A builder of packaging and labelling machines needs a ready-to-fit belt axis: a stepper motor with its timing pulley already on the shaft. Fitters push it through a plate from behind, hook on the belt and connect one cable. The machine has no position sensor, so the motor must not lose steps.

The plate has a NEMA 23 face: a 38.1 mm pilot hole and four M5 screws on a 47 mm square. Everything ahead of the mounting face must pass that hole. The shaft end is 6.35 mm, so that other pulleys can be fitted later. The belt is XL, 5.08 mm pitch, up to 11 mm wide. The machine's two-phase chopper drive gives 30 to 60 V DC and 6.5 A a phase, and halves the current at rest. The cable has five cores, is 7 mm thick, and must not be bent tighter than four diameters. The fitter chooses which way it leaves.

The maker is a small specialist in motors. Assembly is by hand, without shims or selected parts, and tooling must suit the volume.

| Target or limit | Value |
|---|---|
| Yearly volume | 3,000 |
| Holding torque, full current | 1.25 N m |
| Full steps a turn | 200 |
| Top speed | 3,000 rpm |
| Belt speed at top speed | at least 3.6 m/s |
| Belt travel a step | at most 0.45 mm |
| Load at the belt's centre | 150 N radial; 80 N axial, either way |
| Belt's centre ahead of mounting face | at most 16 mm |
| Overall length | at most 180 mm |
| Height above lower flange edge | at most 90 mm |
| Width, motors side by side | at most 65 mm |
| Mass | at most 1.7 kg |
| Protection | IP55 |
| Case, in 35 °C air, moving a fifth of the time | below 80 °C |

## Design

All positions are measured from the mounting face, with the pulley ahead of it.

## What the belt asks of the motor

At 3,000 rpm, 3.6 m/s needs at least 72 mm of belt a turn. At 200 steps, 0.45 mm a step allows 90 mm. That leaves 15, 16 or 17 XL teeth. With 15, the tooth roots stand only 0.2 mm above a guide flange's 20 mm bore; with 16 they stand 1.0 mm above it. With 17 there is less pull for the same torque. I take 16: 81.3 mm a turn, and 1.25 N m / 12.94 mm = 97 N of pull.

The worst shaft load is 150 N at the belt's centre, so that centre must lie close to the front bearing.

## Choices that set the layout

| Question | Taken | Alternative, and why it loses |
|---|---|---|
| Rotor magnets | three, each between two 11 mm cores | One magnet between two 37 mm cores: the same 492 mm² of magnet feeds 3.4 times the core surface. At 1.1 T in the magnet, the mean gap field falls from 0.53 to 0.16 T |
| Number of stacks | three | Two: the estimate of 1.5 N m warm falls by a third, to 1.0 N m |
| Body | round, 56.5 mm | Square: it covers the places of the M5 heads. Behind the flange, an 8.5 mm head clears the round body by 0.7 mm |
| Pulley clamp | outboard of the belt | Inboard, with the pulley turned round: the belt's centre moves from 14.4 to 20.1 mm, past the 16 mm limit |
| Cable exit | elbow gland on top | Straight gland: about 22 mm of gland and a 28 mm cable bend above a seat at 54 mm exceed 90 mm |

## A tenth of a millimetre of air

The rotor has 50 teeth. Each magnet's two cores stand half a tooth pitch apart, and eight stator poles in two phases give 200 steps. The rotor is 29.8 mm across in a 30 mm bore, a radial gap of 0.1 mm.

Everything that centres the rotor is cut for that gap. The stator is glued into a steel shell, and its bore is then ground true to the shell's two registers. Both bearing seats are H6, within 0.02 mm of their spigots. I estimate 0.084 mm of worst offset under load. That leaves 0.016 mm, the tightest margin in the motor.

The shaft is non-magnetic, since a magnetic one would carry flux past the magnets. The magnets go in unmagnetised, and one axial pulse magnetises the closed motor. No magnetic rotor then has to pass through the bore or be washed clean of grinding dust.

## Shaft, bearings and thrust

Two sealed 608 bearings stand 93.4 mm apart, centre to centre. The belt pulls 18.9 mm ahead of the front one, which carries 150 × 112.3 / 93.4 = 180 N. The rear one carries 30 N.

The shaft's full round is weakest where its step fillet runs out, 14.4 mm behind the belt's centre: 150 × 14.4 / 25.1 mm³ = 86 MPa, in rotating bending. The fillet has a 0.4 mm radius. Its notch factor of about 1.8 gives 155 MPa, against a fatigue limit of some 240 MPa for 303. The flat's sharp end, 12.7 mm behind the belt's centre, must still be worked out, and rounded if too weak.

A wave spring behind the rear bearing pushes the rotor forward with 100 N. If tolerances open its room by 0.3 mm, 100 − 0.3 × 49 = 85 N remains, still above the 80 N thrust. That needs no shim, provided the spring itself is at most 5 N weak. A harder knock stops after 0.4 mm, when the shaft's tail meets the seat floor. The rotor pack is held by a pressed ring with 2.4 mm of free shaft behind it, so its length does not affect the bearings.

## Holding the pulley on a plain shaft

A set screw alone would take 1.25 N m / 3.175 mm = 394 N at the shaft's surface, reversing with each move. I use one on a flat to fix the pulley's place, and an outboard cone clamp for torque. Three M2.5 screws at 0.35 N m pull about 700 N each. With 10° a side and friction of 0.15 on cone and shaft, the clamp grips with about 2.0 N m, and the pulley's end face passes on about 1.7 N m.

## Winding and heat

Each phase has two half-windings of 0.5 mm wire, wound together and joined in parallel for 6.5 A. One is 8 m long and has 0.70 Ω. Both phases lose 2 × 6.5² × 0.35 = 30 W cold, about 38 W hot. Current density is 3.25 / 0.196 = 16.6 A/mm², which suits short moves only.

## Keeping water out, and the wiring

The shell has no opening between its two spigots, which are set in sealant. The connection box has a flat gasket squeezed 23 %. The gland has an O-ring, and a lock nut inside the box holds it at any angle. An M16 port fits; an M20 lock nut, about 26 mm across its corners, is longer than the 24 mm chamber. At the shaft, the front bearing's rubber seal is the only barrier.

Eight leads pass two grommets in the bearing wall to a bought four-pole terminal block. Four cable cores leave from its other side. The earth core has its own screw in the casting.

## Pieces and how they are made

| Piece | Material | Process |
|---|---|---|
| Front shield, rear housing | aluminium A380 | die-cast, fits turned, holes machined; needs draft |
| Shell | steel S355 | turned from tube, both registers in one chucking |
| Stator and rotor laminations | M400-50A, bonding varnish | progressive dies, bonded, ground |
| Shaft | stainless 303 | turned, milled, ground |
| End ring | aluminium 6061-T6 | turned |
| Stack spacers | aluminium 5052-H32 | stamped |
| Insulators | PA6-GF30 | moulded |
| Slot liners | PET | cut from profile |
| Coils | enamelled copper | needle-wound in place |
| Pulley body | steel C45 | turned, hobbed, blackened |
| Pulley flanges | steel DC01 | pressed, zinc plated, rolled on |
| Clamp hub, clamp disc | 11SMnPb30, C45 | turned, drilled |
| Cover | aluminium 5052-H32 | blanked, countersunk |
| Gasket | NBR | die-cut |
| Rating label | PET film | die-cut |

Zinc castings would weigh about 2.4 times as much and use up the mass margin. Bearings, magnets, spring, screws, terminals, gland and cable are bought.

## Building and opening it

1. Bond the stator stack, line and wind it, glue it into the shell, and grind the bore.
2. Thread cores, magnets and spacers onto the shaft, press on the end ring, cure, grind, and fit the bearings.
3. Stand the rear housing on its rim. Add spring, stator, rotor and front shield, and tighten four M3 tie screws that run through the yoke.
4. Magnetise. Fit gland and cable, connect, and close the cover.
5. Slide on the pulley, tighten its set screw, and draw up the clamp.

Wiring is reached through three cover screws. The clamp's own screws jack it loose. Bearings are a workshop job, because the magnetised rotor must be guided out in a sleeve.

## Verdict against the brief

| Target | Verdict |
|---|---|
| 3,000 a year | not shown; 284 laminations a motor suit progressive dies, but the cost of all tools at this volume has to be worked out |
| 1.25 N m | to be tested; estimate 1.5 N m warm at full current |
| 200 steps | met |
| No lost steps | not shown; torque over speed has to be measured and set against the belt's load and inertia, which the buyer must give |
| 3,000 rpm | missed on 30 V; to be tested on 60 V, where an estimated back-EMF of 58 V leaves little torque. A winding that suits 30 V would hold only 1.5 × 30 / 58 = 0.78 N m, so I ask the buyer: can the drive run on 60 V wherever 3,000 rpm is needed? The model that follows settles neither this nor the question about the cable's bend, and both hold up its release |
| Belt speed, if 3,000 rpm is reached | 4.06 m/s; to be tested |
| Belt travel a step | met, 0.41 mm |
| Belt up to 11 mm wide | met if no belt measures more; the flanges stand 11.2 mm apart |
| 150 N radial | to be tested, for the air gap under load; the shaft's nominal stress at its step is 86 MPa, and fatigue at its flat is open |
| 80 N axial | to be tested; 85 N of preload remains if the spring gives its nominal force, a margin of only 5 N, so it must be ordered with at least 95 N at 4.2 mm |
| Belt's centre | met, 14.4 mm |
| Length | met with the cable leaving forward, 162.3 mm; missed with it turned back, as the gland then ends at about 170 mm and the cable's bend passes 180 mm. The gland itself stays inside the length and width limits at any angle, so I ask the buyer: may the cable's bend stand outside them? |
| Height | met, 78.1 mm |
| Width | met with the cable leaving forward, 56.5 mm; missed with it turned sideways |
| NEMA 23 face, passing the plate | met; the pulley flanges are 31.6 mm, and other pulleys fit the 6.35 mm shaft end |
| Mass | met; planned at 1.45 kg, and the pieces add up to about 1.54 kg |
| IP55 | to be tested, above all at the shaft; a leak there would call for a lip seal ahead of the bearing |
| Case below 80 °C | to be tested; 0.2 × 38 + 0.8 × 9 = 14.8 W, about 41 K in still air, gives 76 °C before iron loss. The 4 K left allow a mean 1.4 W of it, probably too little at 2,500 Hz in 0.5 mm sheet: work it out before release, and if it is more, take thinner sheet or cool through the plate |

Holding torque roughly halves, to about 0.75 N m, when the drive halves the current at rest. Whether the belt can pull harder then is a further question to the buyer, still open. I accept two further trade-offs. The tie screws pass through the yoke and cost a little torque at speed. Full current is for moves only, with the flange on metal.

design.py (build123d, millimetres) builds the pieces and their assembly, and ends with product, the parts list, where each made piece names the folder of its shop programs. Its other words: bodies: what moves as one, the first standing still; joins: how the copies of a body hold; joints: a tree, each at 0 in the pose drawn; flexible: thin and springy; cables: drawn only; order: each copy with the way it comes from, and how far; show: about six seconds of the product at work; stands: false if it is held, hung or bolted down; mounted: what a wall, door or bench holds; in_place: wound, tied or threaded where it sits; carries: the load of its use; yearly: how many are made in a year; spec: the ratings, loads, sizes and flows of such a product; drives: what moves each axis; tools: tool points with their payload; tolerances: datums, sizes and fits that matter, by piece. Part 1 of 2:

FILE: design.py
"""The pieces are drawn in the motor's frame: z along the shaft, 0 on the mounting face, the pulley toward +z, the gland toward +y."""
import functools
import math

from build123d import *


# Body and NEMA 23 mounting face
BODY_D = 56.5
BODY_L = 130
FLANGE_T = 4.8
FLANGE_CORNER = 2.5
BOLT_SQUARE = 47
BOLT_D = 5.4
PILOT_D = 38.1
PILOT_H = 1.6
SHELL_L = 92
SEAM_Z = -FLANGE_T - SHELL_L
COVER_T = 2.5
COVER_EDGE = 0.6
LEAD_IN = 0.4
CHAMFER = 0.3
EDGE = 0.2
FIT = 0.04
REGISTER_FIT = 0.01  # the middle of h6, in the shell's H7
DRAFT = 2
CAST_R = 0.8

# Two sealed 608 bearings; the wave spring behind the rear one presses with 100 N at 49 N/mm, so that 0.3 mm of tolerance leaves more than the rated thrust
BEARING_BORE, BEARING_D, BEARING_W = 8, 22, 7
INNER_RING_D, RING_GAP = 12.5, 0.3
BALL_D, BALL_CIRCLE = 4, 15
SEAT_D = BEARING_D + 0.01  # H6 on this size, so that the bearing still slides in the cold
SEAT_BOSS_D = 27
SEAT_RELIEF_D, SEAT_RELIEF = 15, 0.6
FRONT_BEARING_Z = -1
COLLAR_D, COLLAR_L = 12, 5
END_RING_D, END_RING_L, END_RING_PRESS = 20, 3, 0.03
STACK_PLAY = 2.4  # free shaft between end ring and rear bearing: the pack's length has no effect on the bearings
WAVE_D, WAVE_BORE, WAVE_T, WAVES, WAVE_TURNS = 21.6, 17, 0.45, 3.5, 6
WAVE_FREE, WAVE_ROOM, WAVE_PRESS = 6.2, 4.2, 0.3
STOP_GAP = 0.4  # a knock on the shaft ends on the floor of the rear seat, with the spring at 120 N and 960 MPa

# Rotor, three stacks of two 50-tooth cores and a magnet
SHEET = 0.5
STACKS = 3
CORE_SHEETS = 22
MAGNET_D, MAGNET_T = 27, 2
RING_BORE = 10.1
AIR_GAP = 0.1
BORE_D = 30
ROTOR_D = BORE_D - 2 * AIR_GAP
ROTOR_TEETH = 50
TOOTH_PITCH = 360 / ROTOR_TEETH
TOOTH_GAP, TOOTH_DEPTH = 1.1, 0.9
CORE_BORE = 10
KEY_W, KEY_DEPTH = 3, 0.9
CORE_L = CORE_SHEETS * SHEET
IRON_L = 2 * STACKS * (CORE_L + MAGNET_T) - MAGNET_T
IRON_FRONT = FRONT_BEARING_Z - BEARING_W - COLLAR_L
IRON_REAR = IRON_FRONT - IRON_L
REAR_BEARING_Z = IRON_REAR - END_RING_L - STACK_PLAY
SEAT_FLOOR = REAR_BEARING_Z - BEARING_W - WAVE_ROOM

# Shaft, NEMA 23 output end of 1/4 inch
SHAFT_D = 6.35
SHAFT_TIP = 31.5
SHAFT_STEP, SHAFT_ROOT_R = -0.4, 0.4
SHAFT_TAIL, TAIL_D = SEAT_FLOOR + STOP_GAP, 7.4
JOURNAL_END = REAR_BEARING_Z - BEARING_W - 0.5
JOURNAL_D = BEARING_BORE + 0.006  # k5
CORE_SEAT_D = CORE_BORE - 0.03
FLAT_DEPTH, FLAT_L = 0.5, 6.2
CENTRE_DEPTH = 1.5

# Stator, eight poles of five teeth
STATOR_D = 54
STATOR_SHEETS = round(IRON_L / SHEET)
POLES, POLE_TEETH = 8, 5
POLE_PITCH = 360 / POLES
POLE_W = 4.2
POLE_TOOTH_W = 0.8
SHOE_BACK, SLOT_BOTTOM, SLOT_R = 16.6, 23.6, 0.7
TIE_R, TIE_HOLE, TIE_EYE = 22.5, 3.3, 6.6  # the screws pass freely and put no load on the eyes, which lead the yoke's alternating flux past them on the inside
TIE_L, TIE_THREAD_L = 100, 18
TIE_ANGLES = (45, 135, 225, 315)

# Insulation
LINER_T, LINER_LIP, LINER_OVERHANG, LINER_PLAY = 0.5, 5.3, 1.5, 0.1
CAP_T, CAP_D, CAP_BORE = 1.2, 52.4, 49.6
GUARD_T, GUARD_W, GUARD_R = 1, 9, 5.3
PEG_D, PEG_L, PEG_PAD_W = 3.1, 2.5, 4.8
CLOCK_ANGLE, CLOCK_W, CLOCK_H, NOTCH_W, NOTCH_DEPTH = 90, 3, 7, 3.3, 2.5  # a key on each insulator, and its notch in each spigot
MOULD_DRAFT = 0.5
GATE_FLAT = 0.5  # on the insulator's rim, beside a peg; the gate's vestige, 0.5 at most, stays inside the rim's circle and clear of the shell
GATE_X = CAP_D / 2 - GATE_FLAT

WIRE_D, ENAMELLED_D, WIRE_PITCH, WIRE_BEND_R = 0.5, 0.53, 0.56, 1.2  # IEC 60317, grade 1, class F
STRANDS, POLE_TURNS = 2, 11
LAYER_TURNS = 9  # in the first layer; the others come back over it
PHASE_POLES = POLES // 2
PHASE_ANGLES = (POLE_PITCH / 2, POLE_PITCH / 2 + 5 * POLE_PITCH)  # the first pole of A and of B
COIL_INNER = POLE_W / 2 + LINER_T + WIRE_PITCH / 2
COIL_OUTER = SLOT_BOTTOM - LINER_T - WIRE_PITCH / 2
CROSSOVER_R, CROSSOVER_H, TAIL_H = 19, 7.2, 9.5  # heights over the rear face of the stack
LEAD_D, SPLICE_L = 1.2, 7
LEAD_ANGLE, LEAD_SPREAD = -POLE_PITCH, (0.8, 0.65)  # where the four leads of a phase leave, from its first pole

# Front shield's inside, and the shell's bore
SHELL_STEP_D = 53
SHIELD_BACK = -8.2
SHIELD_FLOOR = -3
SHIELD_POCKET_D = 50.4
SHAFT_HOLE_D = 9
POST_W = 6
TIE_TAP_DEPTH = 5.7
M3_LEAD_IN = 3.8

# Rear housing
GASKET_T, GASKET_ROOM = 1.5, 1.15
GASKET_D, GASKET_BORE, GASKET_EAR = 55, 51, 8
GASKET_SEAT_D = GASKET_D + 0.3
COVER_Z = -BODY_L + COVER_T
RIM_Z = COVER_Z + GASKET_ROOM
SPIGOT_Z = SEAM_Z + 3
RECESS_D = 50.4
WALL_FRONT, WALL_T = -99.8, 2.5
WALL_BACK = WALL_FRONT - WALL_T
BOSS_BACK = SEAT_FLOOR - 2.7
CHAMBER_D = 50.6
TIE_HEAD_Z, TIE_HEAD_ROOM = WALL_BACK - 1.1, 6
COVER_SCREW_R, COVER_SCREW_L, COVER_TAP_DEPTH = 22.5, 10, 7.5
COVER_ANGLES = (22.5, 157.5, 270)  # clear of the tie screws and of the gland's lock nut
EARTH_R, EARTH_ANGLE, EARTH_Z, EARTH_TAP_DEPTH, EARTH_ROOM = 22, 0, -109, 6, 7
GROMMET_R, GROMMET_ANGLES = 18.9, [a + LEAD_ANGLE for a in PHASE_ANGLES]
GROMMET_HOLE, GROMMET_BORE, GROMMET_D, GROMMET_LIP = 7.5, 5.5, 9.2, 1
GROMMET_WEB = WALL_T - GROMMET_LIP
M3, M3_PITCH, M3_CLEAR, M3_SINK = 3, 0.5, 3.4, 6.8

# Gland port in a spot face
PORT_Z = -112
PORT_D, PORT_PITCH, PORT_HOLE = 16, 1.5, 16.3
SPOT_D, SPOT_Y = 25.4, 25.5
PORT_PAD_Y = 21.5
SPOT_RAMP = 3  # backs the spot face inside the coil recess
ORING_CORD, ORING_ROOM, ORING_SEAT_D = 1.5, 1.15, 20
LOCK_NUT_AF, LOCK_NUT_D, LOCK_NUT_T = 19, 21, 2.8
NUT_SEAT_Y, NUT_SEAT_D, NUT_SEAT_L = 21.6, 22, 4

# Elbow gland and cable
ELBOW_SHOULDER_D, ELBOW_SHOULDER_T = 22, 1.2  # down in the spot face, over the O-ring
CABLE_Y = 39.3
ELBOW_RISE = CABLE_Y - SPOT_Y
ELBOW_D, ELBOW_W, ELBOW_CORNER, ELBOW_HEEL_R = 19.2, 19.4, 3.2, 2
ELBOW_NOSE, ELBOW_PAD_H, ELBOW_PAD_FRONT = 10, 11.4, 3.3
ELBOW_DIMPLES, ELBOW_DIMPLE_D = ((5.3, 13.7), (-2.1, 5.9)), 4.2
ELBOW_BORE, ELBOW_THROAT, ELBOW_THREAD_L = 11.4, 9.6, 8
NUT_AF, NUT_L, NUT_GRIP_L, NUT_DOME_D, NUT_DOME_R = 19, 16, 9, 18.8, 3.5
NUT_FLAT_W, NUT_RIB_W, NUT_RIB_D, NUT_ANGLE = 5.6, 2.6, 21, 14
NUT_MOUTH_D, NUT_LIP = 10.6, 1.5
SEAL_D, SEAL_L, SEAL_SQUEEZE = 12.6, 11, 0.6  # the nut's cone goes this far into it, and it this far onto the cable
SEAL_SEAT = NUT_L - SEAL_L - EDGE
CABLE_D, CABLE_BORE, CORE_D, CORE_CIRCLE = 7, 5.6, 2, 3.45
CABLE_WAY = ((0, 0, 0), (11, 0, 0), (17, -0.3, -1.2), (28, -2, -4.2), (41, -5.5, -6.3), (54, -8.5, -6.6), (64.5, -10.5, -5))
CABLE_START_Z = -100
LABEL_W, LABEL_L, LABEL_T, LABEL_R = 24, 30, 0.2, 2.5
LABEL_Z, LABEL_ANGLE = -111.5, 199

# Four-pole terminal block on two ribs, and the earth lug
TERMINAL_PITCH, TERMINAL_Y, TERMINAL_Z = 8, -3.5, BOSS_BACK - 4
BLOCK_L, BLOCK_W, BLOCK_T, BLOCK_H, BLOCK_TOWER_D = 30, 16, 8, 13.5, 5.2
ENTRY_D, ENTRY_H, ENTRY_DEPTH = 3.4, 4, 6
BLOCK_SCREWS = [(side * TERMINAL_PITCH, TERMINAL_Y) for side in (-1, 1)]
BLOCK_SCREW_L, BLOCK_TAP_DEPTH, RIB_L, RIB_W = 12, 4.7, 10, 5.4
LUG_D, LUG_BORE, LUG_T, LUG_L, LUG_BARREL_D = 5.8, 3.2, 0.6, 9, 3
EARTH_SCREW_L, LOCK_WASHER_D, LOCK_WASHER_T = 6, 6, 0.4

# Pulley, 16 teeth XL to ISO 5294, for a belt up to 11 mm wide
PULLEY_TEETH = 16
PULLEY_D = 25.36
GROOVE_TOP, GROOVE_BOTTOM, GROOVE_DEPTH, GROOVE_R, TIP_R = 2.86, 1.4, 1.65, 0.4, 0.64
PULLEY_BORE = SHAFT_D + 0.02
HUB_D, HUB_Z = 18, 2.2
BELT_Z, BELT_W = 8.8, 11.2
RIM_D, RIM_T, RIM_BORE, RIM_FLAT_D, RIM_DISH = 31.6, 1, 20, 27.4, 0.3
LIP_D, LIP_T = 21.4, 0.5
HUB_RECESS_D = LIP_D + 0.6
PULLEY_END = BELT_Z + BELT_W + RIM_T + LIP_T
SET_SCREW_Z, SET_SCREW_ANGLE, SET_SCREW_L = 4.8, 170, 6

# Outboard clamp
CLAMP_D = 24.6
CLAMP_END = 29.6
DISC_GAP, DISC_T = 0.3, 2.4
CONE_D, CONE_ANGLE, CONE_L, SLIT_W = 10.2, 10, 7, 0.6
JAW_BORE = SHAFT_D + 0.01  # H7
JAW_RELIEF_D, JAW_RELIEF_L = 6.6, 5
JAW_NECK_D, JAW_NECK_L = 8.3, 2.5
CLAMP_SCREW_R, CLAMP_SCREW_L, CLAMP_TAP_DEPTH = 7.5, 16, 6
CLAMP_ANGLES = (90, 210, 330)
JACK_ANGLES = [a + 60 for a in CLAMP_ANGLES]
M25, M25_PITCH, M25_CLEAR, M25_SINK = 2.5, 0.45, 2.9, 5.7
DISC_FACE = CLAMP_END + DISC_GAP + DISC_T

OVER = Rot(180, 0, 0)


def polar(r, angle, z=0.0):
    return Vector(r * math.cos(math.radians(angle)), r * math.sin(math.radians(angle)), z)


def slope(length, angle):
    return abs(length) * math.tan(math.radians(angle))


def half_section(*corners):
    """A turned piece's section through (radius, z) corners."""
    with BuildSketch(Plane.XZ) as section:
        Polygon(*corners, align=None)
    return section.sketch


def ring(d, bore):
    with BuildSketch() as outline:
        Circle(d / 2)
        Circle(bore / 2, mode=Mode.SUBTRACT)
    return outline.sketch


def circles(d, r, angles, z):
    with BuildSketch(Plane.XY.offset(z)) as pattern:
        with Locations(*(polar(r, a) for a in angles)):
            Circle(d / 2)
    return pattern.sketch


def post_feet(r, angles, foot_z, top_z):
    """Footprints of drafted screw posts that run out into the outer wall."""
    width = POST_W + 2 * slope(top_z - foot_z, DRAFT)
    with BuildSketch(Plane.XY.offset(foot_z)) as feet:
        with Locations(*(Location(polar(r + POST_W, a), a) for a in angles)):
            SlotCenterToCenter(2 * POST_W, width)
    return feet.sketch


def edges_at(shape, z):
    return shape.edges().filter_by(lambda e: all(abs((e @ t).Z - z) < 1e-4 for t in (0, 0.4, 1)))


def upright_edges(shape):
    return shape.edges().filter_by(lambda e: abs((e @ 0).Z - (e @ 1).Z) > 2)


# ---------------------------------------------------------------- housing

def spigot_notch(z):
    """The mouth of the notch that takes an insulator's key."""
    with BuildSketch(Plane.XY.offset(z)) as notch:
        with Locations(Location(polar(CAP_D / 2, CLOCK_ANGLE), CLOCK_ANGLE)):
            Rectangle(2 * NOTCH_W, NOTCH_W)
    return notch.sketch


@functools.cache
def shield_pocket():
    """The cast room for the front coil ends, between bearing boss, spigot and tie screw posts."""
    lean = slope(SHIELD_BACK - SHIELD_FLOOR, DRAFT + 1)
    with BuildPart() as pocket:
        revolve(half_section((SEAT_BOSS_D / 2, SHIELD_BACK), (SHIELD_POCKET_D / 2, SHIELD_BACK),
                             (SHIELD_POCKET_D / 2 - lean, SHIELD_FLOOR), (SEAT_BOSS_D / 2 + lean, SHIELD_FLOOR)), Axis.Z)
        extrude(post_feet(TIE_R, TIE_ANGLES, SHIELD_FLOOR, SHIELD_BACK), SHIELD_BACK - SHIELD_FLOOR, taper=DRAFT, mode=Mode.SUBTRACT)
        fillet(upright_edges(pocket), CAST_R + EDGE)
        fillet(edges_at(pocket, SHIELD_FLOOR), CAST_R)
        extrude(spigot_notch(SHIELD_BACK), NOTCH_DEPTH, taper=DRAFT + 1)
    return pocket.part


def flange_outline():
    with BuildSketch() as outline:
        Rectangle(BODY_D, BODY_D)
        chamfer(outline.vertices(), FLANGE_CORNER)
    return outline.sketch


def make_front_shield():
    spigot, seat = (SHELL_STEP_D - REGISTER_FIT) / 2, SEAT_D / 2
    with BuildPart() as shield:
        extrude(flange_outline(), -FLANGE_T)
        revolve(half_section((0, PILOT_H), (PILOT_D / 2 - LEAD_IN, PILOT_H), (PILOT_D / 2, PILOT_H - LEAD_IN), (PILOT_D / 2, -FLANGE_T), (spigot, -FLANGE_T),
                             (spigot, SHIELD_BACK + LEAD_IN), (spigot - LEAD_IN, SHIELD_BACK), (0, SHIELD_BACK)), Axis.Z)
        add(shield_pocket(), mode=Mode.SUBTRACT)
        revolve(half_section((0, PILOT_H), (SHAFT_HOLE_D / 2, PILOT_H), (SHAFT_HOLE_D / 2, FRONT_BEARING_Z + SEAT_RELIEF), (SEAT_RELIEF_D / 2, FRONT_BEARING_Z + SEAT_RELIEF),
                             (SEAT_RELIEF_D / 2, FRONT_BEARING_Z), (seat, FRONT_BEARING_Z), (seat, SHIELD_BACK + LEAD_IN), (seat + LEAD_IN, SHIELD_BACK), (0, SHIELD_BACK)), Axis.Z, mode=Mode.SUBTRACT)
        with GridLocations(BOLT_SQUARE, BOLT_SQUARE, 2, 2):
            Hole(BOLT_D / 2)
        with Locations(*(Pos(polar(TIE_R, a, SHIELD_BACK)) * OVER for a in TIE_ANGLES)):
            CounterSinkHole(M3 / 2, M3_LEAD_IN / 2, TIE_TAP_DEPTH, counter_sink_angle=90)
    return shield.part


def make_shell():
    """The stator is glued against the step in its bore. The two registers hold it while its bore is ground, and are set on their spigots with sealant."""
    outer, bore, step, front = BODY_D / 2, STATOR_D / 2, SHELL_STEP_D / 2, -FLANGE_T
    with BuildPart() as shell:
        revolve(half_section((outer, front), (outer, SEAM_Z + EDGE), (outer - EDGE, SEAM_Z), (bore + CHAMFER, SEAM_Z), (bore, SEAM_Z + CHAMFER),
                             (bore, IRON_FRONT), (step, IRON_FRONT), (step, front - LEAD_IN), (step + LEAD_IN, front)), Axis.Z)
    return shell.part


@functools.cache
def housing_recess():
    """The cast room for the rear coil ends, crossovers and lead joints; the grommets lie flush in its floor."""
    lean = slope(WALL_FRONT - SPIGOT_Z, DRAFT + 1)
    with BuildPart() as recess:
        revolve(half_section((SEAT_BOSS_D / 2, SPIGOT_Z), (RECESS_D / 2, SPIGOT_Z), (RECESS_D / 2 - lean, WALL_FRONT), (SEAT_BOSS_D / 2 + lean, WALL_FRONT)), Axis.Z)
        fillet(edges_at(recess, WALL_FRONT), CAST_R)
        with BuildSketch(Plane.YZ):
            Polygon((SPOT_Y - SPOT_RAMP, WALL_FRONT), (SPOT_Y, WALL_FRONT), (SPOT_Y, WALL_FRONT + SPOT_RAMP), align=None)
        extrude(amount=BODY_D / 2, both=True, mode=Mode.SUBTRACT)
        extrude(circles(GROMMET_D + 2 * EDGE, GROMMET_R, GROMMET_ANGLES, WALL_FRONT + CAST_R), -GROMMET_LIP - CAST_R, taper=DRAFT + 1)
        extrude(spigot_notch(SPIGOT_Z), -NOTCH_DEPTH, taper=DRAFT + 1)
    return recess.part


@functools.cache
def housing_chamber(stock=0):
    """The cast terminal chamber, with its screw posts, the terminal block's ribs and the pad behind the gland. As cast, it runs on through the rim's stock."""
    mouth, lean, flare = RIM_Z - stock, slope(WALL_BACK - RIM_Z, DRAFT), slope(stock, DRAFT)
    with BuildPart() as chamber:
        revolve(half_section((0, mouth), (CHAMBER_D / 2 + flare, mouth), (CHAMBER_D / 2 - lean, WALL_BACK), (SEAT_BOSS_D / 2, WALL_BACK),
                             (SEAT_BOSS_D / 2 - 0.5, BOSS_BACK), (0, BOSS_BACK)), Axis.Z)
        with BuildSketch(Plane.YZ):
            Polygon((PORT_PAD_Y + flare, mouth), (BODY_D / 2, mouth), (BODY_D / 2, WALL_BACK), (PORT_PAD_Y - lean, WALL_BACK), align=None)
        extrude(amount=BODY_D / 2, both=True, mode=Mode.SUBTRACT)
        for r, angles, top in ((COVER_SCREW_R, COVER_ANGLES, RIM_Z), (EARTH_R, [EARTH_ANGLE], EARTH_Z)):
            extrude(post_feet(r, angles, WALL_BACK, top), top - WALL_BACK - stock * (top == RIM_Z), taper=DRAFT, mode=Mode.SUBTRACT)
        fillet(upright_edges(chamber), CAST_R + EDGE)
        fillet(edges_at(chamber, WALL_BACK), CAST_R)
        extrude(post_feet(TIE_R, TIE_ANGLES, WALL_BACK, TIE_HEAD_Z), TIE_HEAD_Z - WALL_BACK, taper=DRAFT, mode=Mode.SUBTRACT)
        with BuildSketch(Plane.XY.offset(BOSS_BACK)):
            with Locations(*BLOCK_SCREWS):
                SlotOverall(RIB_L, RIB_W, rotation=90)
        extrude(amount=TERMINAL_Z - BOSS_BACK, taper=DRAFT + 1, mode=Mode.SUBTRACT)
    return chamber.part


PORT = Plane((0, SPOT_Y, PORT_Z), x_dir=(1, 0, 0), z_dir=(0, 1, 0))


def make_rear_housing():
    """The cover stops on the lip round the gasket. The elbow is aimed in a plain port, and a lock nut inside draws its shoulder onto the spot face."""
    outer, spigot, seat = BODY_D / 2, (STATOR_D - REGISTER_FIT) / 2, SEAT_D / 2
    with BuildPart() as housing:
        revolve(half_section((0, RIM_Z), (GASKET_SEAT_D / 2, RIM_Z), (GASKET_SEAT_D / 2, COVER_Z), (outer, COVER_Z),
                             (outer, SEAM_Z - EDGE), (outer - EDGE, SEAM_Z), (spigot, SEAM_Z), (spigot, SPIGOT_Z - LEAD_IN), (spigot - LEAD_IN, SPIGOT_Z),
                             (seat + LEAD_IN, SPIGOT_Z), (seat, SPIGOT_Z - LEAD_IN), (seat, SEAT_FLOOR), (0, SEAT_FLOOR)), Axis.Z)
        add(housing_recess(), mode=Mode.SUBTRACT)
        add(housing_chamber(), mode=Mode.SUBTRACT)
        for d, top, depth in ((SPOT_D, 0, -outer), (ORING_SEAT_D, 0, ORING_ROOM), (PORT_HOLE, 0, SPOT_Y - NUT_SEAT_Y), (NUT_SEAT_D, NUT_SEAT_Y - SPOT_Y, NUT_SEAT_L)):
            with BuildSketch(PORT.offset(top)):
                Circle(d / 2)
            extrude(amount=-depth, mode=Mode.SUBTRACT)
        extrude(circles(TIE_HEAD_ROOM, TIE_R, TIE_ANGLES, TIE_HEAD_Z), RIM_Z - TIE_HEAD_Z, mode=Mode.SUBTRACT)
        extrude(circles(M3_CLEAR, TIE_R, TIE_ANGLES, TIE_HEAD_Z), SPIGOT_Z - TIE_HEAD_Z, mode=Mode.SUBTRACT)
        extrude(circles(GROMMET_HOLE, GROMMET_R, GROMMET_ANGLES, WALL_BACK), GROMMET_WEB, mode=Mode.SUBTRACT)
        extrude(circles(M3, COVER_SCREW_R, COVER_ANGLES, RIM_Z), COVER_TAP_DEPTH, mode=Mode.SUBTRACT)
        extrude(circles(EARTH_ROOM, EARTH_R, [EARTH_ANGLE], EARTH_Z), RIM_Z - EARTH_Z, mode=Mode.SUBTRACT)
        extrude(circles(M3, EARTH_R, [EARTH_ANGLE], EARTH_Z), EARTH_TAP_DEPTH, mode=Mode.SUBTRACT)
        with BuildSketch(Plane.XY.offset(TERMINAL_Z)):
            with Locations(*BLOCK_SCREWS):
                Circle(M25 / 2)
        extrude(amount=BLOCK_TAP_DEPTH, mode=Mode.SUBTRACT)
    return housing.part


def make_cover():
    """Its outer face is on top, at z = COVER_T."""
    with BuildPart() as cover:
        with BuildSketch():
            Circle(BODY_D / 2)
        extrude(amount=COVER_T)
        chamfer(edges_at(cover, COVER_T), COVER_EDGE)
        with Locations(*(polar(COVER_SCREW_R, -a, COVER_T) for a in COVER_ANGLES)):
            CounterSinkHole(M3_CLEAR / 2, M3_SINK / 2, counter_sink_angle=90)
    return cover.part


def make_cover_gasket():
    """50 Shore A. Its whole width lies on the turned seat, and the sheet's tolerance leaves 12 to 32 % of squeeze."""
    with BuildPart() as gasket:
        with BuildSketch() as outline:
            add(ring(GASKET_D, GASKET_BORE))
            add(circles(GASKET_EAR, COVER_SCREW_R, COVER_ANGLES, 0))
            fillet(outline.vertices().filter_by(lambda v: abs(math.hypot(v.X, v.Y) - GASKET_BORE / 2) < 1e-4 and abs(v.Y) > 1), 1.5)
            add(circles(M3_CLEAR, COVER_SCREW_R, COVER_ANGLES, 0), mode=Mode.SUBTRACT)
        extrude(amount=GASKET_T)
    return gasket.part


def make_rating_label():
    """Wrapped round the z axis, from +x on."""
    span = math.degrees(LABEL_L / (BODY_D / 2 + LABEL_T / 2))
    with BuildPart() as label:
        revolve(half_section((BODY_D / 2, -LABEL_W / 2), (BODY_D / 2 + LABEL_T, -LABEL_W / 2), (BODY_D / 2 + LABEL_T, LABEL_W / 2), (BODY_D / 2, LABEL_W / 2)), Axis.Z, span)
        fillet(label.edges().filter_by(lambda e: e.length < 2 * LABEL_T), LABEL_R)
    return label.part


# ---------------------------------------------------------------- stator

def tooth_gaps(bottom_r, way, angles):
    """Round-bottomed gaps that open outward (way 1) or inward (way -1)."""
    with BuildSketch() as gaps:
        with Locations(*(Location(polar(bottom_r + way * TOOTH_DEPTH, a), a) for a in angles)):
            SlotOverall(2 * TOOTH_DEPTH, TOOTH_GAP)
    return gaps.sketch


POLE_GAP_ANGLES = [(p + 0.5) * POLE_PITCH + (k - (POLE_TEETH - 2) / 2) * TOOTH_PITCH for p in range(POLES) for k in range(POLE_TEETH - 1)]
SHOE_ANGLE = (POLE_TEETH - 1) / 2 * TOOTH_PITCH + math.degrees(POLE_TOOTH_W / BORE_D)


def slot_corners():
    """Half of the winding slot that lies on +x, from the bore to the tie screw's eye: (x, y, corner radius)."""
    eye = (SLOT_BOTTOM * math.sin(math.radians(POLE_PITCH / 2)) - TIE_EYE / 2) / math.cos(math.radians(POLE_PITCH / 2))
    shoe = BORE_D / 2 - 1
    on_pole = [(shoe, slope(shoe, SHOE_ANGLE), 0), (SHOE_BACK, slope(SHOE_BACK, SHOE_ANGLE), SLOT_R / 2), (SHOE_BACK, POLE_W / 2, SLOT_R),
               (SLOT_BOTTOM, POLE_W / 2, SLOT_R), (SLOT_BOTTOM, eye, SLOT_R)]
    turned = [(Vector(u, v).rotate(Axis.Z, -POLE_PITCH / 2), r) for u, v, r in on_pole]
    return [(p.X, p.Y, r) for p, r in turned] + [(TIE_R - TIE_EYE / 2, -TIE_EYE / 2, TIE_EYE / 2 - 0.1)]


def mirrored_outline(corners):
    """Corners (x, y, radius) and their mirror images about the x axis."""
    corners = corners + [(x, -y, r) for x, y, r in reversed(corners)]
    with BuildSketch() as outline:
        Polygon(*((x, y) for x, y, r in corners), align=None)
        for x, y, r in corners:
            if r:
                fillet(outline.vertices().sort_by_distance((x, y, 0))[0], r)
    return outline.sketch


def winding_slot():
    return mirrored_outline(slot_corners())


def make_stator_lamination():
    slot = winding_slot()
    with BuildPart() as lamination:
        with BuildSketch():
            add(ring(STATOR_D - FIT, BORE_D))
            with PolarLocations(0, POLES):
                add(slot, mode=Mode.SUBTRACT)
            add(tooth_gaps(BORE_D / 2 + TOOTH_DEPTH, -1, POLE_GAP_ANGLES), mode=Mode.SUBTRACT)
            with PolarLocations(TIE_R, POLES):
                Circle(TIE_HOLE / 2, mode=Mode.SUBTRACT)
        extrude(amount=SHEET)
    return lamination.part


def make_slot_liner():
    """Lines the whole slot on +x, and stands out of both ends of the stack, so that no wire passes a punched edge. It is open between the pole shoes."""
    lip = Vector(SHOE_BACK, LINER_LIP).rotate(Axis.Z, -POLE_PITCH / 2)
    slot = mirrored_outline([(lip.X, lip.Y, 0), *slot_corners()[2:]])
    with BuildPart() as liner:
        with BuildSketch():
            add(slot)
            offset(slot, -LINER_T, kind=Kind.INTERSECTION, mode=Mode.SUBTRACT)
            with Locations((lip.X, 0)):
                Rectangle(4 * LINER_T, -2 * lip.Y, mode=Mode.SUBTRACT)
        extrude(amount=IRON_L / 2 + LINER_OVERHANG, both=True)
    return liner.part


def pole_cap():
    """What the insulator has over one pole: between two guards, a bridge for the wire that stands between the ends of two liners."""
    inner, outer, half = SHOE_BACK - LINER_PLAY - GUARD_T / 2, SLOT_BOTTOM + LINER_PLAY + GUARD_T / 2, POLE_W / 2 - LINER_PLAY
    spring = LINER_OVERHANG + LINER_T + LINER_PLAY
    with BuildPart() as cap:
        with BuildSketch():
            with Locations((inner, 0), (outer, 0)):
                Rectangle(GUARD_T, GUARD_W)
        extrude(amount=LINER_OVERHANG + GUARD_R + 1, taper=MOULD_DRAFT)
        with BuildSketch(Plane.YZ):
            with Locations((0, LINER_OVERHANG)):
                Circle(GUARD_R)
        extrude(amount=CAP_D, mode=Mode.INTERSECT)
        with BuildSketch(Plane.YZ.offset(inner)):
            Rectangle(2 * half, spring, align=(Align.CENTER, Align.MIN))
            with Locations((0, spring)):
                Circle(half)
        extrude(amount=outer - inner)
        fillet(cap.edges().filter_by(lambda e: inner < e.center().X < outer and e.center().Z > EDGE and abs((e @ 0).X - (e @ 1).X) < EDGE
                                     and max(abs((e @ t).Y) for t in (0, 1)) < half + EDGE), CHAMFER)
    return cap.part


def bridge_cores():
    """The bridges are hollow toward the stack."""
    with BuildPart() as cores:
        with BuildSketch():
            with PolarLocations((SHOE_BACK + SLOT_BOTTOM) / 2, POLES, POLE_PITCH / 2):
                SlotOverall(SLOT_BOTTOM - SHOE_BACK, POLE_W - 2 * CAP_T)
        extrude(amount=LINER_OVERHANG + CAP_T)
        fillet(edges_at(cores, LINER_OVERHANG + CAP_T), LEAD_IN)
    return cores.part


def make_insulator():
    """Lies on the stack at z = 0. Its pegs enter the four spare holes of the laminations, and its key clocks the shield or the housing to the stack."""
    cap = pole_cap()
    peg_angles = [a + POLE_PITCH for a in TIE_ANGLES]
    with BuildPart() as insulator:
        with BuildSketch(mode=Mode.PRIVATE) as window:
            RegularPolygon(SLOT_BOTTOM + LINER_PLAY + EDGE, POLES, major_radius=False)
            Circle(CAP_BORE / 2, mode=Mode.INTERSECT)
        with BuildSketch():
            Circle(CAP_D / 2)
            add(window.sketch, mode=Mode.SUBTRACT)
            with PolarLocations(TIE_R + 0.5, len(peg_angles), peg_angles[0]):
                SlotCenterToCenter(1, PEG_PAD_W)
            with Locations((GATE_X, 0)):
                Rectangle(2 * GATE_FLAT, CAP_D, align=(Align.MIN, Align.CENTER), mode=Mode.SUBTRACT)
        extrude(amount=CAP_T)
        with PolarLocations(0, POLES, POLE_PITCH / 2):
            add(cap)
        add(bridge_cores(), mode=Mode.SUBTRACT)
        with BuildSketch():
            with Locations(Location(polar(CAP_D / 2 - EDGE, CLOCK_ANGLE), CLOCK_ANGLE)):
                Rectangle(CLOCK_W / 2, CLOCK_W, align=(Align.MAX, Align.CENTER))
        extrude(amount=CLOCK_H, taper=MOULD_DRAFT)
        chamfer(edges_at(insulator, CLOCK_H).filter_by(Axis.Y), LEAD_IN)
        extrude(circles(PEG_D, TIE_R, peg_angles, 0), -PEG_L)
        chamfer(edges_at(insulator, -PEG_L), LEAD_IN)
    return insulator.part


def on_pole(pole, along, across, z=0.0):
    """A point by one of the four poles of a phase, the first of which lies on +x."""
    return Vector(along, across, z).rotate(Axis.Z, 360 * pole / PHASE_POLES)


def coil_legs(pole, strand):
    """Where a wire's straight legs lie on a pole, in the order of winding: toward the bore, and back over that layer; the last leg steps past the eye to the yoke.
    From pole to pole the sense changes, and the two wires change places, so that both are as long."""
    rows = [LAYER_TURNS - abs(LAYER_TURNS - turn) for turn in range(POLE_TURNS)] + [1]
    legs = []
    for turn in range(POLE_TURNS):
        layer = STRANDS * (turn // LAYER_TURNS) + (strand + pole) % STRANDS
        side = (-1) ** pole * (COIL_INNER + layer * WIRE_PITCH)
        legs += [on_pole(pole, COIL_OUTER - rows[t] * WIRE_PITCH, y) for t, y in ((turn, side), (turn + 1, -side))]
    return legs


def level(point, z):
    return Vector(point.X, point.Y, z)


def crossover(pole, strand):
    """The corners from this pole to the next of its phase. The two wires run side by side, at a height of their own, inside the tie screws."""
    z = IRON_REAR - CROSSOVER_H - pole * WIRE_PITCH
    start, end = (level((coil_legs(p, 0)[k] + coil_legs(p, 1)[k]) / 2, z) for p, k in ((pole, -1), (pole + 1, 0)))
    first, last = start - on_pole(pole, COIL_OUTER - CROSSOVER_R, 0), end - on_pole(pole + 1, COIL_OUTER - CROSSOVER_R, 0)
    middle = [start, first, level(level(first + last, 0).normalized() * CROSSOVER_R, z), last, end]
    lefts = [(b - a).normalized().rotate(Axis.Z, 90) for a, b in zip(middle, middle[1:])]
    return [p + (m + n) * ((strand - 0.5) * WIRE_PITCH / (1 + m.dot(n))) for p, m, n in zip(middle, lefts[:1] + lefts, lefts + lefts[-1:])]


def lead_lane(strand, end):
    """Where the lead of a wire's start (0) or finish (1) turns into its grommet."""
    return Vector(GROMMET_R + (-1) ** strand * LEAD_SPREAD[0], (-1) ** end * LEAD_SPREAD[1], IRON_REAR - TAIL_H).rotate(Axis.Z, LEAD_ANGLE)


def coil_tail(strand, end):
    """The corners of a tail, which is bent up for its splice and then laid down over the crossovers, pointing at its grommet."""
    pole, lane = end * (PHASE_POLES - 1), lead_lane(strand, end)
    root = level(coil_legs(pole, strand)[-end], lane.Z)
    across = root.dot(on_pole(pole, 0, 1))
    corner = on_pole(pole, math.sqrt(lane.X ** 2 + lane.Y ** 2 - across ** 2), across, lane.Z)
    return [root, corner, lane + (corner - lane).normalized() * SPLICE_L]


def bent(corners, radius):
    """The straights and arcs of a wire through these corners."""
    edges, reached = [], corners[0]
    for before, corner, after in zip(corners, corners[1:], corners[2:]):
        come, go = (corner - before).normalized(), (after - corner).normalized()
        leg = slope(radius, come.get_angle(go) / 2)
        edges += [Edge.make_line(reached, corner - come * leg), Edge.make_tangent_arc(corner - come * leg, come, corner + go * leg)]
        reached = corner + go * leg
    return [*edges, Edge.make_line(reached, corners[-1])]


def coil_line(strand):
    """One unbroken wire from tail to tail, round the four poles of a phase."""
    ends = (IRON_FRONT + LINER_OVERHANG, IRON_REAR - LINER_OVERHANG)
    edges, way_in = [], coil_tail(strand, 0)[::-1]
    for pole in range(PHASE_POLES):
        legs = coil_legs(pole, strand)
        edges += bent([*way_in, level(legs[0], ends[0])], WIRE_BEND_R)
        for k, (leg, following) in enumerate(zip(legs, legs[1:])):
            if k:
                edges.append(Edge.make_line(level(leg, ends[1 - k % 2]), level(leg, ends[k % 2])))
            edges.append(Edge.make_tangent_arc(level(leg, ends[k % 2]), (0, 0, (-1) ** k), level(following, ends[k % 2])))
        way_in = [level(legs[-1], ends[0]), *(crossover(pole, strand) if pole < PHASE_POLES - 1 else coil_tail(strand, 1))]
    return edges + bent(way_in, WIRE_BEND_R)


def make_coil(strand=0):
    """A half-winding: 8 m of wire, 0.7 ohm. It is needle-wound in the stator, in one run with its twin."""
    line = coil_line(strand)
    with BuildPart() as coil:
        with BuildSketch(Plane(line[0] @ 0, z_dir=line[0] % 0)):
            Circle(ENAMELLED_D / 2)
        sweep(path=Wire(line))
    return coil.part


def make_twin_coil():
    return make_coil(1)


# ---------------------------------------------------------------- rotor

def make_shaft():
    """The rotor's pack is pressed up to the collar. The keyway lies on +x and runs out over the rear journal; the tail reaches through the wave spring."""
    tip, journal, seat, front = SHAFT_D / 2, JOURNAL_D / 2, CORE_SEAT_D / 2, FRONT_BEARING_Z - BEARING_W
    centre = slope(CENTRE_DEPTH, 30)
    with BuildPart() as shaft:
        revolve(half_section((0, SHAFT_TIP - CENTRE_DEPTH), (centre, SHAFT_TIP), (tip - LEAD_IN, SHAFT_TIP), (tip, SHAFT_TIP - LEAD_IN), (tip, SHAFT_STEP), (journal - CHAMFER, SHAFT_STEP), (journal, SHAFT_STEP - CHAMFER),
                             (journal, front), (COLLAR_D / 2, front), (COLLAR_D / 2, IRON_FRONT), (seat, IRON_FRONT),
                             (seat, REAR_BEARING_Z + CHAMFER), (seat - CHAMFER, REAR_BEARING_Z), (journal, REAR_BEARING_Z), (journal, JOURNAL_END + CHAMFER), (TAIL_D / 2, JOURNAL_END),
                             (TAIL_D / 2, SHAFT_TAIL + LEAD_IN), (TAIL_D / 2 - LEAD_IN, SHAFT_TAIL), (centre, SHAFT_TAIL), (0, SHAFT_TAIL + CENTRE_DEPTH)), Axis.Z)
        fillet(edges_at(shaft, SHAFT_STEP).filter_by(GeomType.CIRCLE).sort_by(SortBy.RADIUS)[0], SHAFT_ROOT_R)
        with BuildSketch(Plane((CORE_BORE / 2 - KEY_DEPTH, 0, IRON_FRONT), x_dir=(0, 0, -1), z_dir=(1, 0, 0))):
            SlotCenterPoint((IRON_L, 0), (0, 0), KEY_W)
        extrude(amount=COLLAR_D / 2, mode=Mode.SUBTRACT)
        with BuildSketch(Plane((FLAT_DEPTH - tip, 0, SET_SCREW_Z), x_dir=(0, 0, 1), z_dir=(-1, 0, 0))):
            Rectangle(FLAT_L, SHAFT_D)
        extrude(amount=FLAT_DEPTH, mode=Mode.SUBTRACT)
    return shaft.part


ROTOR_GAP_ANGLES = [(k + 0.25) * TOOTH_PITCH for k in range(ROTOR_TEETH)]
TAB_W, TAB_R = KEY_W - FIT, CORE_BORE / 2 - KEY_DEPTH + 0.1


def make_rotor_lamination():
    """The teeth stand a quarter pitch off the key tab, so a lamination that is turned over is half a pitch on: the south core."""
    with BuildPart() as lamination:
        with BuildSketch():
            add(ring(ROTOR_D, CORE_BORE))
            with Locations((TAB_R, 0)):
                RectangleRounded(TAB_W, TAB_W, SHEET / 2, align=(Align.MIN, Align.CENTER))
            add(tooth_gaps(ROTOR_D / 2 - TOOTH_DEPTH, 1, ROTOR_GAP_ANGLES), mode=Mode.SUBTRACT)
        extrude(amount=SHEET)
    return lamination.part


def make_ring_magnet():
    with BuildPart() as magnet:
        extrude(ring(MAGNET_D, RING_BORE), MAGNET_T)
        chamfer(magnet.edges().filter_by(GeomType.CIRCLE), EDGE)
    return magnet.part


def make_stack_spacer():
    with BuildPart() as spacer:
        extrude(ring(MAGNET_D, RING_BORE), MAGNET_T)
    return spacer.part


def make_end_ring():
    """Pressed on behind the last core, however long the pack comes out; it keeps the pack tight against the shaft's collar. It bears with z = 0."""
    outer, bore = END_RING_D / 2, (CORE_SEAT_D - END_RING_PRESS) / 2
    with BuildPart() as end_ring:
        revolve(half_section((bore + CHAMFER, 0), (outer - CHAMFER, 0), (outer, -CHAMFER), (outer, -END_RING_L), (bore, -END_RING_L), (bore, -CHAMFER)), Axis.Z)
    return end_ring.part


def make_inner_ring():
    with BuildPart() as inner:
        extrude(ring(INNER_RING_D, BEARING_BORE), BEARING_W)
        chamfer(inner.edges().filter_by(GeomType.CIRCLE).group_by(SortBy.RADIUS)[0], CHAMFER)
        with Locations((0, 0, BEARING_W / 2)):
            Torus(BALL_CIRCLE / 2, BALL_D / 2, mode=Mode.SUBTRACT)
    return inner.part


def make_outer_ring():
    """One solid with its row of balls and its two seals, which lie a little below the faces"""
    with BuildPart() as outer:
        extrude(ring(BEARING_D, INNER_RING_D + 2 * RING_GAP), BEARING_W)
        chamfer(outer.edges().filter_by(GeomType.CIRCLE).group_by(SortBy.RADIUS)[-1], CHAMFER)
        with Locations((0, 0, 0), (0, 0, BEARING_W)):
            Cylinder(BEARING_D / 2 - 1.5, 2 * EDGE, mode=Mode.SUBTRACT)
        with Locations((0, 0, BEARING_W / 2)):
            Torus(BALL_CIRCLE / 2, BALL_D / 2 - 0.03)
    return outer.part


def make_wave_washer():
    """Flat wire coiled crest to crest, drawn a little into the bearing that it presses on."""
    top, half_waves = WAVE_ROOM + WAVE_PRESS - WAVE_T, round(2 * WAVES)
    pitch = (top - WAVE_T - EDGE / 2) / (WAVE_TURNS - 1 - 1 / half_waves)
    troughs = [0 if k <= half_waves else WAVE_T + EDGE / 4 + pitch * (k - half_waves - 1) / half_waves for k in range(half_waves * (WAVE_TURNS + 1) + 1)]
    turning = [min(top, troughs[k + half_waves] - WAVE_T - 0.02) if k % 2 else troughs[k] for k in range(half_waves * WAVE_TURNS + 1)]
    heights = [a + (b - a) * part for a, b in zip(turning, turning[1:]) for part in (0, 0.25, 0.75)]
    rims = [Edge.make_spline([polar(d / 2, 120 * k / half_waves, z) for k, z in enumerate(heights)]) for d in (WAVE_BORE, WAVE_D)]
    with BuildPart() as washer:
        add(Solid.extrude(Face.make_surface_from_curves(*rims), (0, 0, WAVE_T)))
    return washer.part


# ---------------------------------------------------------------- pulley

def make_pulley_body(rolled=True):
    """The set screw's hole lies on -x. Before the lips are rolled over the flanges they stand straight, with the same volume."""
    hub, seat, lip, teeth, bore = HUB_D / 2, (RIM_BORE - FIT) / 2, LIP_D / 2, PULLEY_D / 2, PULLEY_BORE / 2
    near, far = BELT_Z - RIM_T, BELT_Z + BELT_W + RIM_T
    stand = LIP_T * (lip ** 2 - seat ** 2) / (seat ** 2 - hub ** 2)
    near_lip = [(hub, near - LIP_T), (lip, near - LIP_T), (lip, near), (seat, near)] if rolled else [(hub, near - LIP_T - stand), (seat, near - LIP_T - stand)]
    far_lip = [(seat, far), (lip, far), (lip, PULLEY_END)] if rolled else [(seat, PULLEY_END + stand), (hub, PULLEY_END + stand), (hub, PULLEY_END)]
    root = teeth - GROOVE_DEPTH
    flare = (GROOVE_TOP - GROOVE_BOTTOM) / 2
    with BuildPart() as pulley:
        revolve(half_section((bore + CHAMFER, HUB_Z), (hub - LEAD_IN, HUB_Z), (hub, HUB_Z + LEAD_IN), *near_lip, *far_lip, (bore, PULLEY_END), (bore, HUB_Z + CHAMFER)), Axis.Z)
        with BuildSketch(mode=Mode.PRIVATE) as groove:
            Polygon((root, -GROOVE_BOTTOM / 2), (teeth + GROOVE_DEPTH, -GROOVE_TOP / 2 - flare), (teeth + GROOVE_DEPTH, GROOVE_TOP / 2 + flare), (root, GROOVE_BOTTOM / 2), align=None)
            fillet(groove.vertices().group_by(Axis.X)[0], GROOVE_R)
        with BuildSketch(Plane.XY.offset(BELT_Z)) as toothed:
            add(ring(PULLEY_D, HUB_D))
            with PolarLocations(0, PULLEY_TEETH):
                add(groove.sketch, mode=Mode.SUBTRACT)
            fillet(toothed.vertices().filter_by(lambda v: abs(math.hypot(v.X, v.Y) - teeth) < 1e-4), TIP_R)
        extrude(amount=BELT_W)
        with Locations(Plane((-hub, 0, SET_SCREW_Z), z_dir=(-1, 0, 0))):
            CounterSinkHole(M3 / 2, M3_CLEAR / 2, hub, counter_sink_angle=90)
        extrude(circles(M25, CLAMP_SCREW_R, CLAMP_ANGLES, PULLEY_END), -CLAMP_TAP_DEPTH, mode=Mode.SUBTRACT)
    return pulley.part


def make_pulley_flange():
    """Its belt side lies on z = 0, and the rim leans away from the belt."""
    bore, flat, rim = RIM_BORE / 2, RIM_FLAT_D / 2, RIM_D / 2
    with BuildPart() as flange:
        with BuildSketch(Plane.XZ) as section:
            Polygon((bore, 0), (flat, 0), (rim, RIM_DISH), (rim, RIM_DISH + RIM_T), (flat, RIM_T), (bore, RIM_T), align=None)
            fillet(section.vertices().filter_by_position(Axis.X, flat - 0.1, flat + 0.1), 4 * RIM_T)
        revolve(axis=Axis.Z)
    return flange.part


def cone_r(z):
    return CONE_D / 2 - slope(CLAMP_END + DISC_GAP - z, CONE_ANGLE)


def make_clamp_hub():
    """Its recess clears the pulley's rolled lip; the cone centres it."""
    outer, recess, foot = CLAMP_D / 2, HUB_RECESS_D / 2, PULLEY_END - LIP_T + 0.1
    with BuildPart() as hub:
        revolve(half_section((cone_r(PULLEY_END), PULLEY_END), (recess, PULLEY_END), (recess, foot), (outer, foot), (outer, CLAMP_END - EDGE / 2),
                             (outer - EDGE / 2, CLAMP_END), (cone_r(CLAMP_END), CLAMP_END)), Axis.Z)
        extrude(circles(M25_CLEAR, CLAMP_SCREW_R, CLAMP_ANGLES, CLAMP_END), foot - CLAMP_END, mode=Mode.SUBTRACT)
    return hub.part

def make_clamp_disc():
    """It slides on by hand. Three screws, at 0.35 N m, draw its slit cone into the hub, and the four jaws bend at their thin neck and close on the shaft.
    To loosen it, the same screws go into the three tapped holes and push against the hub."""
    outer, bore, under = CLAMP_D / 2, JAW_BORE / 2, CLAMP_END + DISC_GAP
    tip, relief, neck = under - CONE_L, JAW_RELIEF_D / 2, DISC_FACE - JAW_RELIEF_L
    with BuildPart() as disc:
        revolve(half_section((bore, tip + CHAMFER), (bore + CHAMFER, tip), (cone_r(tip), tip), (cone_r(under - JAW_NECK_L), under - JAW_NECK_L),
                             (JAW_NECK_D / 2, under - JAW_NECK_L), (JAW_NECK_D / 2, under), (outer, under), (outer, DISC_FACE - CHAMFER),
                             (outer - CHAMFER, DISC_FACE), (relief + CHAMFER, DISC_FACE), (relief, DISC_FACE - CHAMFER), (relief, neck), (bore, neck - CHAMFER)), Axis.Z)
        with BuildSketch(Plane.XY.offset(tip)):
            Rectangle(2 * CONE_D, SLIT_W)
            Rectangle(SLIT_W, 2 * CONE_D)
        extrude(amount=CONE_L - DISC_GAP, mode=Mode.SUBTRACT)
        with Locations(*(polar(CLAMP_SCREW_R, a, DISC_FACE) for a in CLAMP_ANGLES)):
            CounterSinkHole(M25_CLEAR / 2, M25_SINK / 2, counter_sink_angle=90)
        extrude(circles(M25, CLAMP_SCREW_R, JACK_ANGLES, under), DISC_T, mode=Mode.SUBTRACT)
    return disc.part


# ---------------------------------------------------------------- terminals

COLUMNS = [(k - 1.5) * TERMINAL_PITCH for k in range(4)]


def make_terminal_block():
    """Stands on z = 0. Each pole is closed all round, with a wire entry and a captive screw on either side."""
    with BuildPart() as block:
        with BuildSketch():
            RectangleRounded(BLOCK_L, BLOCK_W, 1)
            with GridLocations(TERMINAL_PITCH, BLOCK_W, 3, 2):
                SlotOverall(BLOCK_W / 2, TERMINAL_PITCH / 4, rotation=90, mode=Mode.SUBTRACT)
            with GridLocations(TERMINAL_PITCH, 0, 3, 1):
                Circle(M25_CLEAR / 2, mode=Mode.SUBTRACT)
        extrude(amount=BLOCK_T)
        clamps = GridLocations(TERMINAL_PITCH, BLOCK_W / 2, len(COLUMNS), 2).local_locations
        with BuildSketch(Plane.XY.offset(BLOCK_T)):
            with Locations(*clamps):
                add(ring(BLOCK_TOWER_D, BLOCK_TOWER_D - 1.4))
        extrude(amount=BLOCK_H - BLOCK_T)
        with BuildSketch(Plane.XY.offset(BLOCK_T)):
            with Locations(*clamps):
                Circle(M3 / 2)
                Rectangle(M3, M3 / 5, mode=Mode.SUBTRACT)
        extrude(amount=M3)
        for side in (Plane.XZ.offset(BLOCK_W / 2), Plane.XZ.offset(ENTRY_DEPTH - BLOCK_W / 2)):
            with BuildSketch(side):
                with Locations(*((x, ENTRY_H) for x in COLUMNS)):
                    Circle(ENTRY_D / 2)
            extrude(amount=-ENTRY_DEPTH, mode=Mode.SUBTRACT)
    return block.part


def make_ring_lug():
    with BuildPart() as lug:
        with BuildSketch():
            Circle(LUG_D / 2)
            Rectangle(LUG_L - 3, 2.4, align=(Align.MIN, Align.CENTER))
            Circle(LUG_BORE / 2, mode=Mode.SUBTRACT)
        extrude(amount=LUG_T)
        barrel = Plane((LUG_L, 0, LUG_BARREL_D / 2 + 0.05), z_dir=(-1, 0, 0))
        extrude(barrel * ring(LUG_BARREL_D, CORE_D + 0.1), LUG_L / 2)
    return lug.part


def make_grommet():
    bore, waist, lip, top = GROMMET_BORE / 2, GROMMET_HOLE / 2, GROMMET_D / 2, GROMMET_WEB + GROMMET_LIP
    with BuildPart() as grommet:
        revolve(half_section((bore, -GROMMET_LIP), (lip - LEAD_IN, -GROMMET_LIP), (lip, -LEAD_IN), (lip, 0), (waist, 0), (waist, GROMMET_WEB), (lip, GROMMET_WEB),
                             (lip, GROMMET_WEB + LEAD_IN), (lip - LEAD_IN, top), (bore + LEAD_IN, top), (bore, top - LEAD_IN)), Axis.Z)
    return grommet.part


# ---------------------------------------------------------------- gland and cable

def make_gland_elbow():
    """Its shoulder bears on z = 0; its M16 x 1.5 foot points to -z, its nose to +x."""
    back, pad_top, pad_under = -ELBOW_W / 2, ELBOW_RISE + ELBOW_PAD_H / 2, ELBOW_RISE - ELBOW_PAD_H / 2
    nose = Plane((ELBOW_NOSE, 0, ELBOW_RISE), z_dir=(1, 0, 0))
    with BuildPart() as barrel:
        with BuildSketch(nose):
            Circle(ELBOW_D / 2)
        extrude(amount=back - ELBOW_NOSE + 0.05)
        fillet(barrel.edges().sort_by(Axis.X)[0], ELBOW_HEEL_R)
    with BuildPart() as elbow:
        with BuildSketch(Plane.XZ):
            Polygon((back, ELBOW_SHOULDER_T), (ELBOW_PAD_FRONT, ELBOW_SHOULDER_T), (ELBOW_PAD_FRONT, pad_under), (ELBOW_NOSE, pad_under), (ELBOW_NOSE, pad_top), (back, pad_top), align=None)
        extrude(amount=ELBOW_W / 2, both=True)
        fillet(elbow.edges().filter_by(Axis.Z).group_by(Axis.X)[0], ELBOW_CORNER)
        fillet(edges_at(elbow, pad_top).filter_by(lambda e: e.center().X < ELBOW_NOSE - 1), LEAD_IN)
        add(barrel.part)
        with BuildSketch():
            Circle(ELBOW_D / 2 - 0.05)
        extrude(amount=ELBOW_RISE)
        with BuildSketch():
            Circle(ELBOW_SHOULDER_D / 2)
        extrude(amount=ELBOW_SHOULDER_T)
        for side in (Plane.XZ.offset(ELBOW_W / 2), Plane.XZ.offset(-ELBOW_W / 2)):
            with BuildSketch(side):
                with Locations(*ELBOW_DIMPLES):
                    Circle(ELBOW_DIMPLE_D / 2)
            extrude(amount=EDGE, both=True, mode=Mode.SUBTRACT)
        with BuildSketch():
            Circle(PORT_D / 2)
        extrude(amount=-ELBOW_THREAD_L)
        with BuildSketch(nose):
            Circle(PORT_D / 2)
        extrude(amount=ELBOW_THREAD_L)
        with BuildSketch(Plane.XY.offset(-ELBOW_THREAD_L)):
            Circle(ELBOW_BORE / 2)
        extrude(amount=ELBOW_THREAD_L + ELBOW_RISE + 1, mode=Mode.SUBTRACT)
        with BuildSketch(nose.offset(ELBOW_THREAD_L)):
            Circle(ELBOW_THROAT / 2)
        extrude(amount=-ELBOW_THREAD_L - ELBOW_NOSE - ELBOW_BORE / 2 - CHAMFER, mode=Mode.SUBTRACT)
        with BuildSketch(nose.offset(SEAL_SEAT)):
            Circle(SEAL_D / 2)
        extrude(amount=SEAL_L, mode=Mode.SUBTRACT)
    return elbow.part


def make_gland_nut():
    """Along +z from its open end: six spanner flats with a finger rib between each two, then the dome."""
    mouth = NUT_MOUTH_D / 2
    with BuildPart() as ribs:
        with BuildSketch():
            with PolarLocations(NUT_RIB_D / 2, 6):
                Rectangle(NUT_RIB_W, NUT_RIB_W, align=(Align.MAX, Align.CENTER))
        extrude(amount=NUT_GRIP_L)
        revolve(half_section((0, 0), (NUT_RIB_D / 2, 0), (NUT_RIB_D / 2, NUT_GRIP_L - 1.2), (NUT_DOME_D / 2, NUT_GRIP_L), (0, NUT_GRIP_L)), Axis.Z, mode=Mode.INTERSECT)
    with BuildPart() as nut:
        with BuildSketch():
            Circle(NUT_DOME_D / 2)
        extrude(amount=NUT_L)
        fillet(edges_at(nut, NUT_L), NUT_DOME_R)
        with BuildSketch():
            with PolarLocations(NUT_AF / 2, 6, 30):
                Rectangle(NUT_RIB_W, NUT_FLAT_W, align=(Align.MAX, Align.CENTER))
        extrude(amount=NUT_GRIP_L)
        add(ribs.part)
        revolve(half_section((0, 0), (PORT_D / 2, 0), (PORT_D / 2, NUT_GRIP_L + 1), (mouth, NUT_L - NUT_LIP), (mouth, NUT_L), (0, NUT_L)), Axis.Z, mode=Mode.SUBTRACT)
    return nut.part


def make_lock_nut():
    """Tightened to 2.5 N m; it bears with z = 0"""
    with BuildPart() as nut:
        with BuildSketch():
            RegularPolygon(LOCK_NUT_AF / 2, 6, major_radius=False, rotation=30)
            add(ring(LOCK_NUT_D, PORT_D), mode=Mode.INTERSECT)
        extrude(amount=-LOCK_NUT_T)
    return nut.part


def make_gland_seal():
    """It stands on its seat in the elbow, and the nut's cone squeezes it onto the cable."""
    outer, mouth, bore = SEAL_D / 2, NUT_MOUTH_D / 2, CABLE_D / 2 - SEAL_SQUEEZE
    with BuildPart() as seal:
        revolve(half_section((bore, 0), (outer, 0), (outer, SEAL_L - NUT_LIP - EDGE), (mouth, SEAL_L), (bore, SEAL_L)), Axis.Z)
    return seal.part


def make_o_ring():
    with BuildPart() as o_ring:
        Torus((PORT_D + ORING_CORD) / 2, ORING_CORD / 2)
    return o_ring.part


def cable_line():
    with BuildLine() as way:
        Line(*CABLE_WAY[:2])
        Spline(*CABLE_WAY[1:], tangents=((1, 0, 0), (1, -0.17, 0.26)))
    return way.wire()


def make_cable():
    """The sheath, from inside the gland along +x to the cut; its five cores are among the cables."""
    with BuildPart() as cable:
        sweep(Plane.YZ * ring(CABLE_D, CABLE_BORE), cable_line())
    return cable.part


# ---------------------------------------------------------------- screws

def screw(d, length, head, key, socket):
    """head: its half section above the shank; key: the hexagon's width, or None for a cross recess; socket: from z to z."""
    point = 0.12 * d
    with BuildPart() as body:
        revolve(half_section((0, -length), (d / 2 - point, -length), (d / 2, point - length), *head), Axis.Z)
        with BuildSketch(Plane.XY.offset(socket[0])):
            if key:
                RegularPolygon(key / 2, 6, major_radius=False)
            else:
                Rectangle(d, d / 5)
                Rectangle(d / 5, d)
        extrude(amount=socket[1] - socket[0], mode=Mode.SUBTRACT)
    return body.part


def make_cap_screw(length):
    return screw(M3, length, [(1.5, 0), (2.75, 0), (2.75, 2.7), (2.5, 3), (0, 3)], 2.5, (1.35, 3))


def make_pan_screw(d, length):
    r, h = {M25: (2.5, 2.1), M3: (2.8, 2.4)}[d]
    return screw(d, length, [(d / 2, 0), (r, 0), (r, h - 1.3), (r - 0.4, h - 0.5), (r - 1.2, h), (0, h)], None, (h - 1.4, h))


def make_earth_screw():
    """A pan head screw with its captive serrated washer, whose underside is z = 0."""
    with BuildPart() as body:
        extrude(ring(LOCK_WASHER_D, M3 - M3_PITCH), LOCK_WASHER_T)
        with Locations((0, 0, LOCK_WASHER_T)):
            add(make_pan_screw(M3, EARTH_SCREW_L))
    return body.part


def make_countersunk_screw(d, length):
    return screw(d, length, [(d / 2, -0.62 * d), (1.12 * d, 0), (0, 0)], d - 1, (-0.44 * d, 0))


def make_set_screw():
    return screw(M3, SET_SCREW_L, [(1.5, 0), (0, 0)], 1.5, (-2, 0))


# ---------------------------------------------------------------- places

AXIS_HEIGHT = BODY_D / 2
MOTOR = Plane((0, 0, AXIS_HEIGHT), x_dir=(0, 1, 0), z_dir=(1, 0, 0)).location
ROTOR = MOTOR * Rot(0, 0, SET_SCREW_ANGLE - 180)
IRON_MIDDLE = IRON_FRONT - IRON_L / 2
CORE_FRONTS = [IRON_FRONT - c * (CORE_L + MAGNET_T) for c in range(2 * STACKS)]
SOUTH_CORES = (1, 3, 5)  # N S, N S, N S: one pulse gives all three magnets their north pole in front; the stack spacers keep the leak between stacks to an eighth
ELBOW = Pos(PORT_Z, 0, AXIS_HEIGHT + SPOT_Y)
NOSE = Pos(PORT_Z + ELBOW_NOSE, 0, AXIS_HEIGHT + CABLE_Y) * Rot(0, 90, 0)
CABLE = Pos(CABLE_START_Z, 0, AXIS_HEIGHT + CABLE_Y)
ENTRY_Z = TERMINAL_Z - ENTRY_H
EARTH_LUG_ANGLE = 148
EARTH_LUG = Pos(polar(EARTH_R, EARTH_ANGLE, EARTH_Z)) * Rot(0, 0, EARTH_LUG_ANGLE) * OVER


def at(place, point):
    return (place * Pos(point)).position
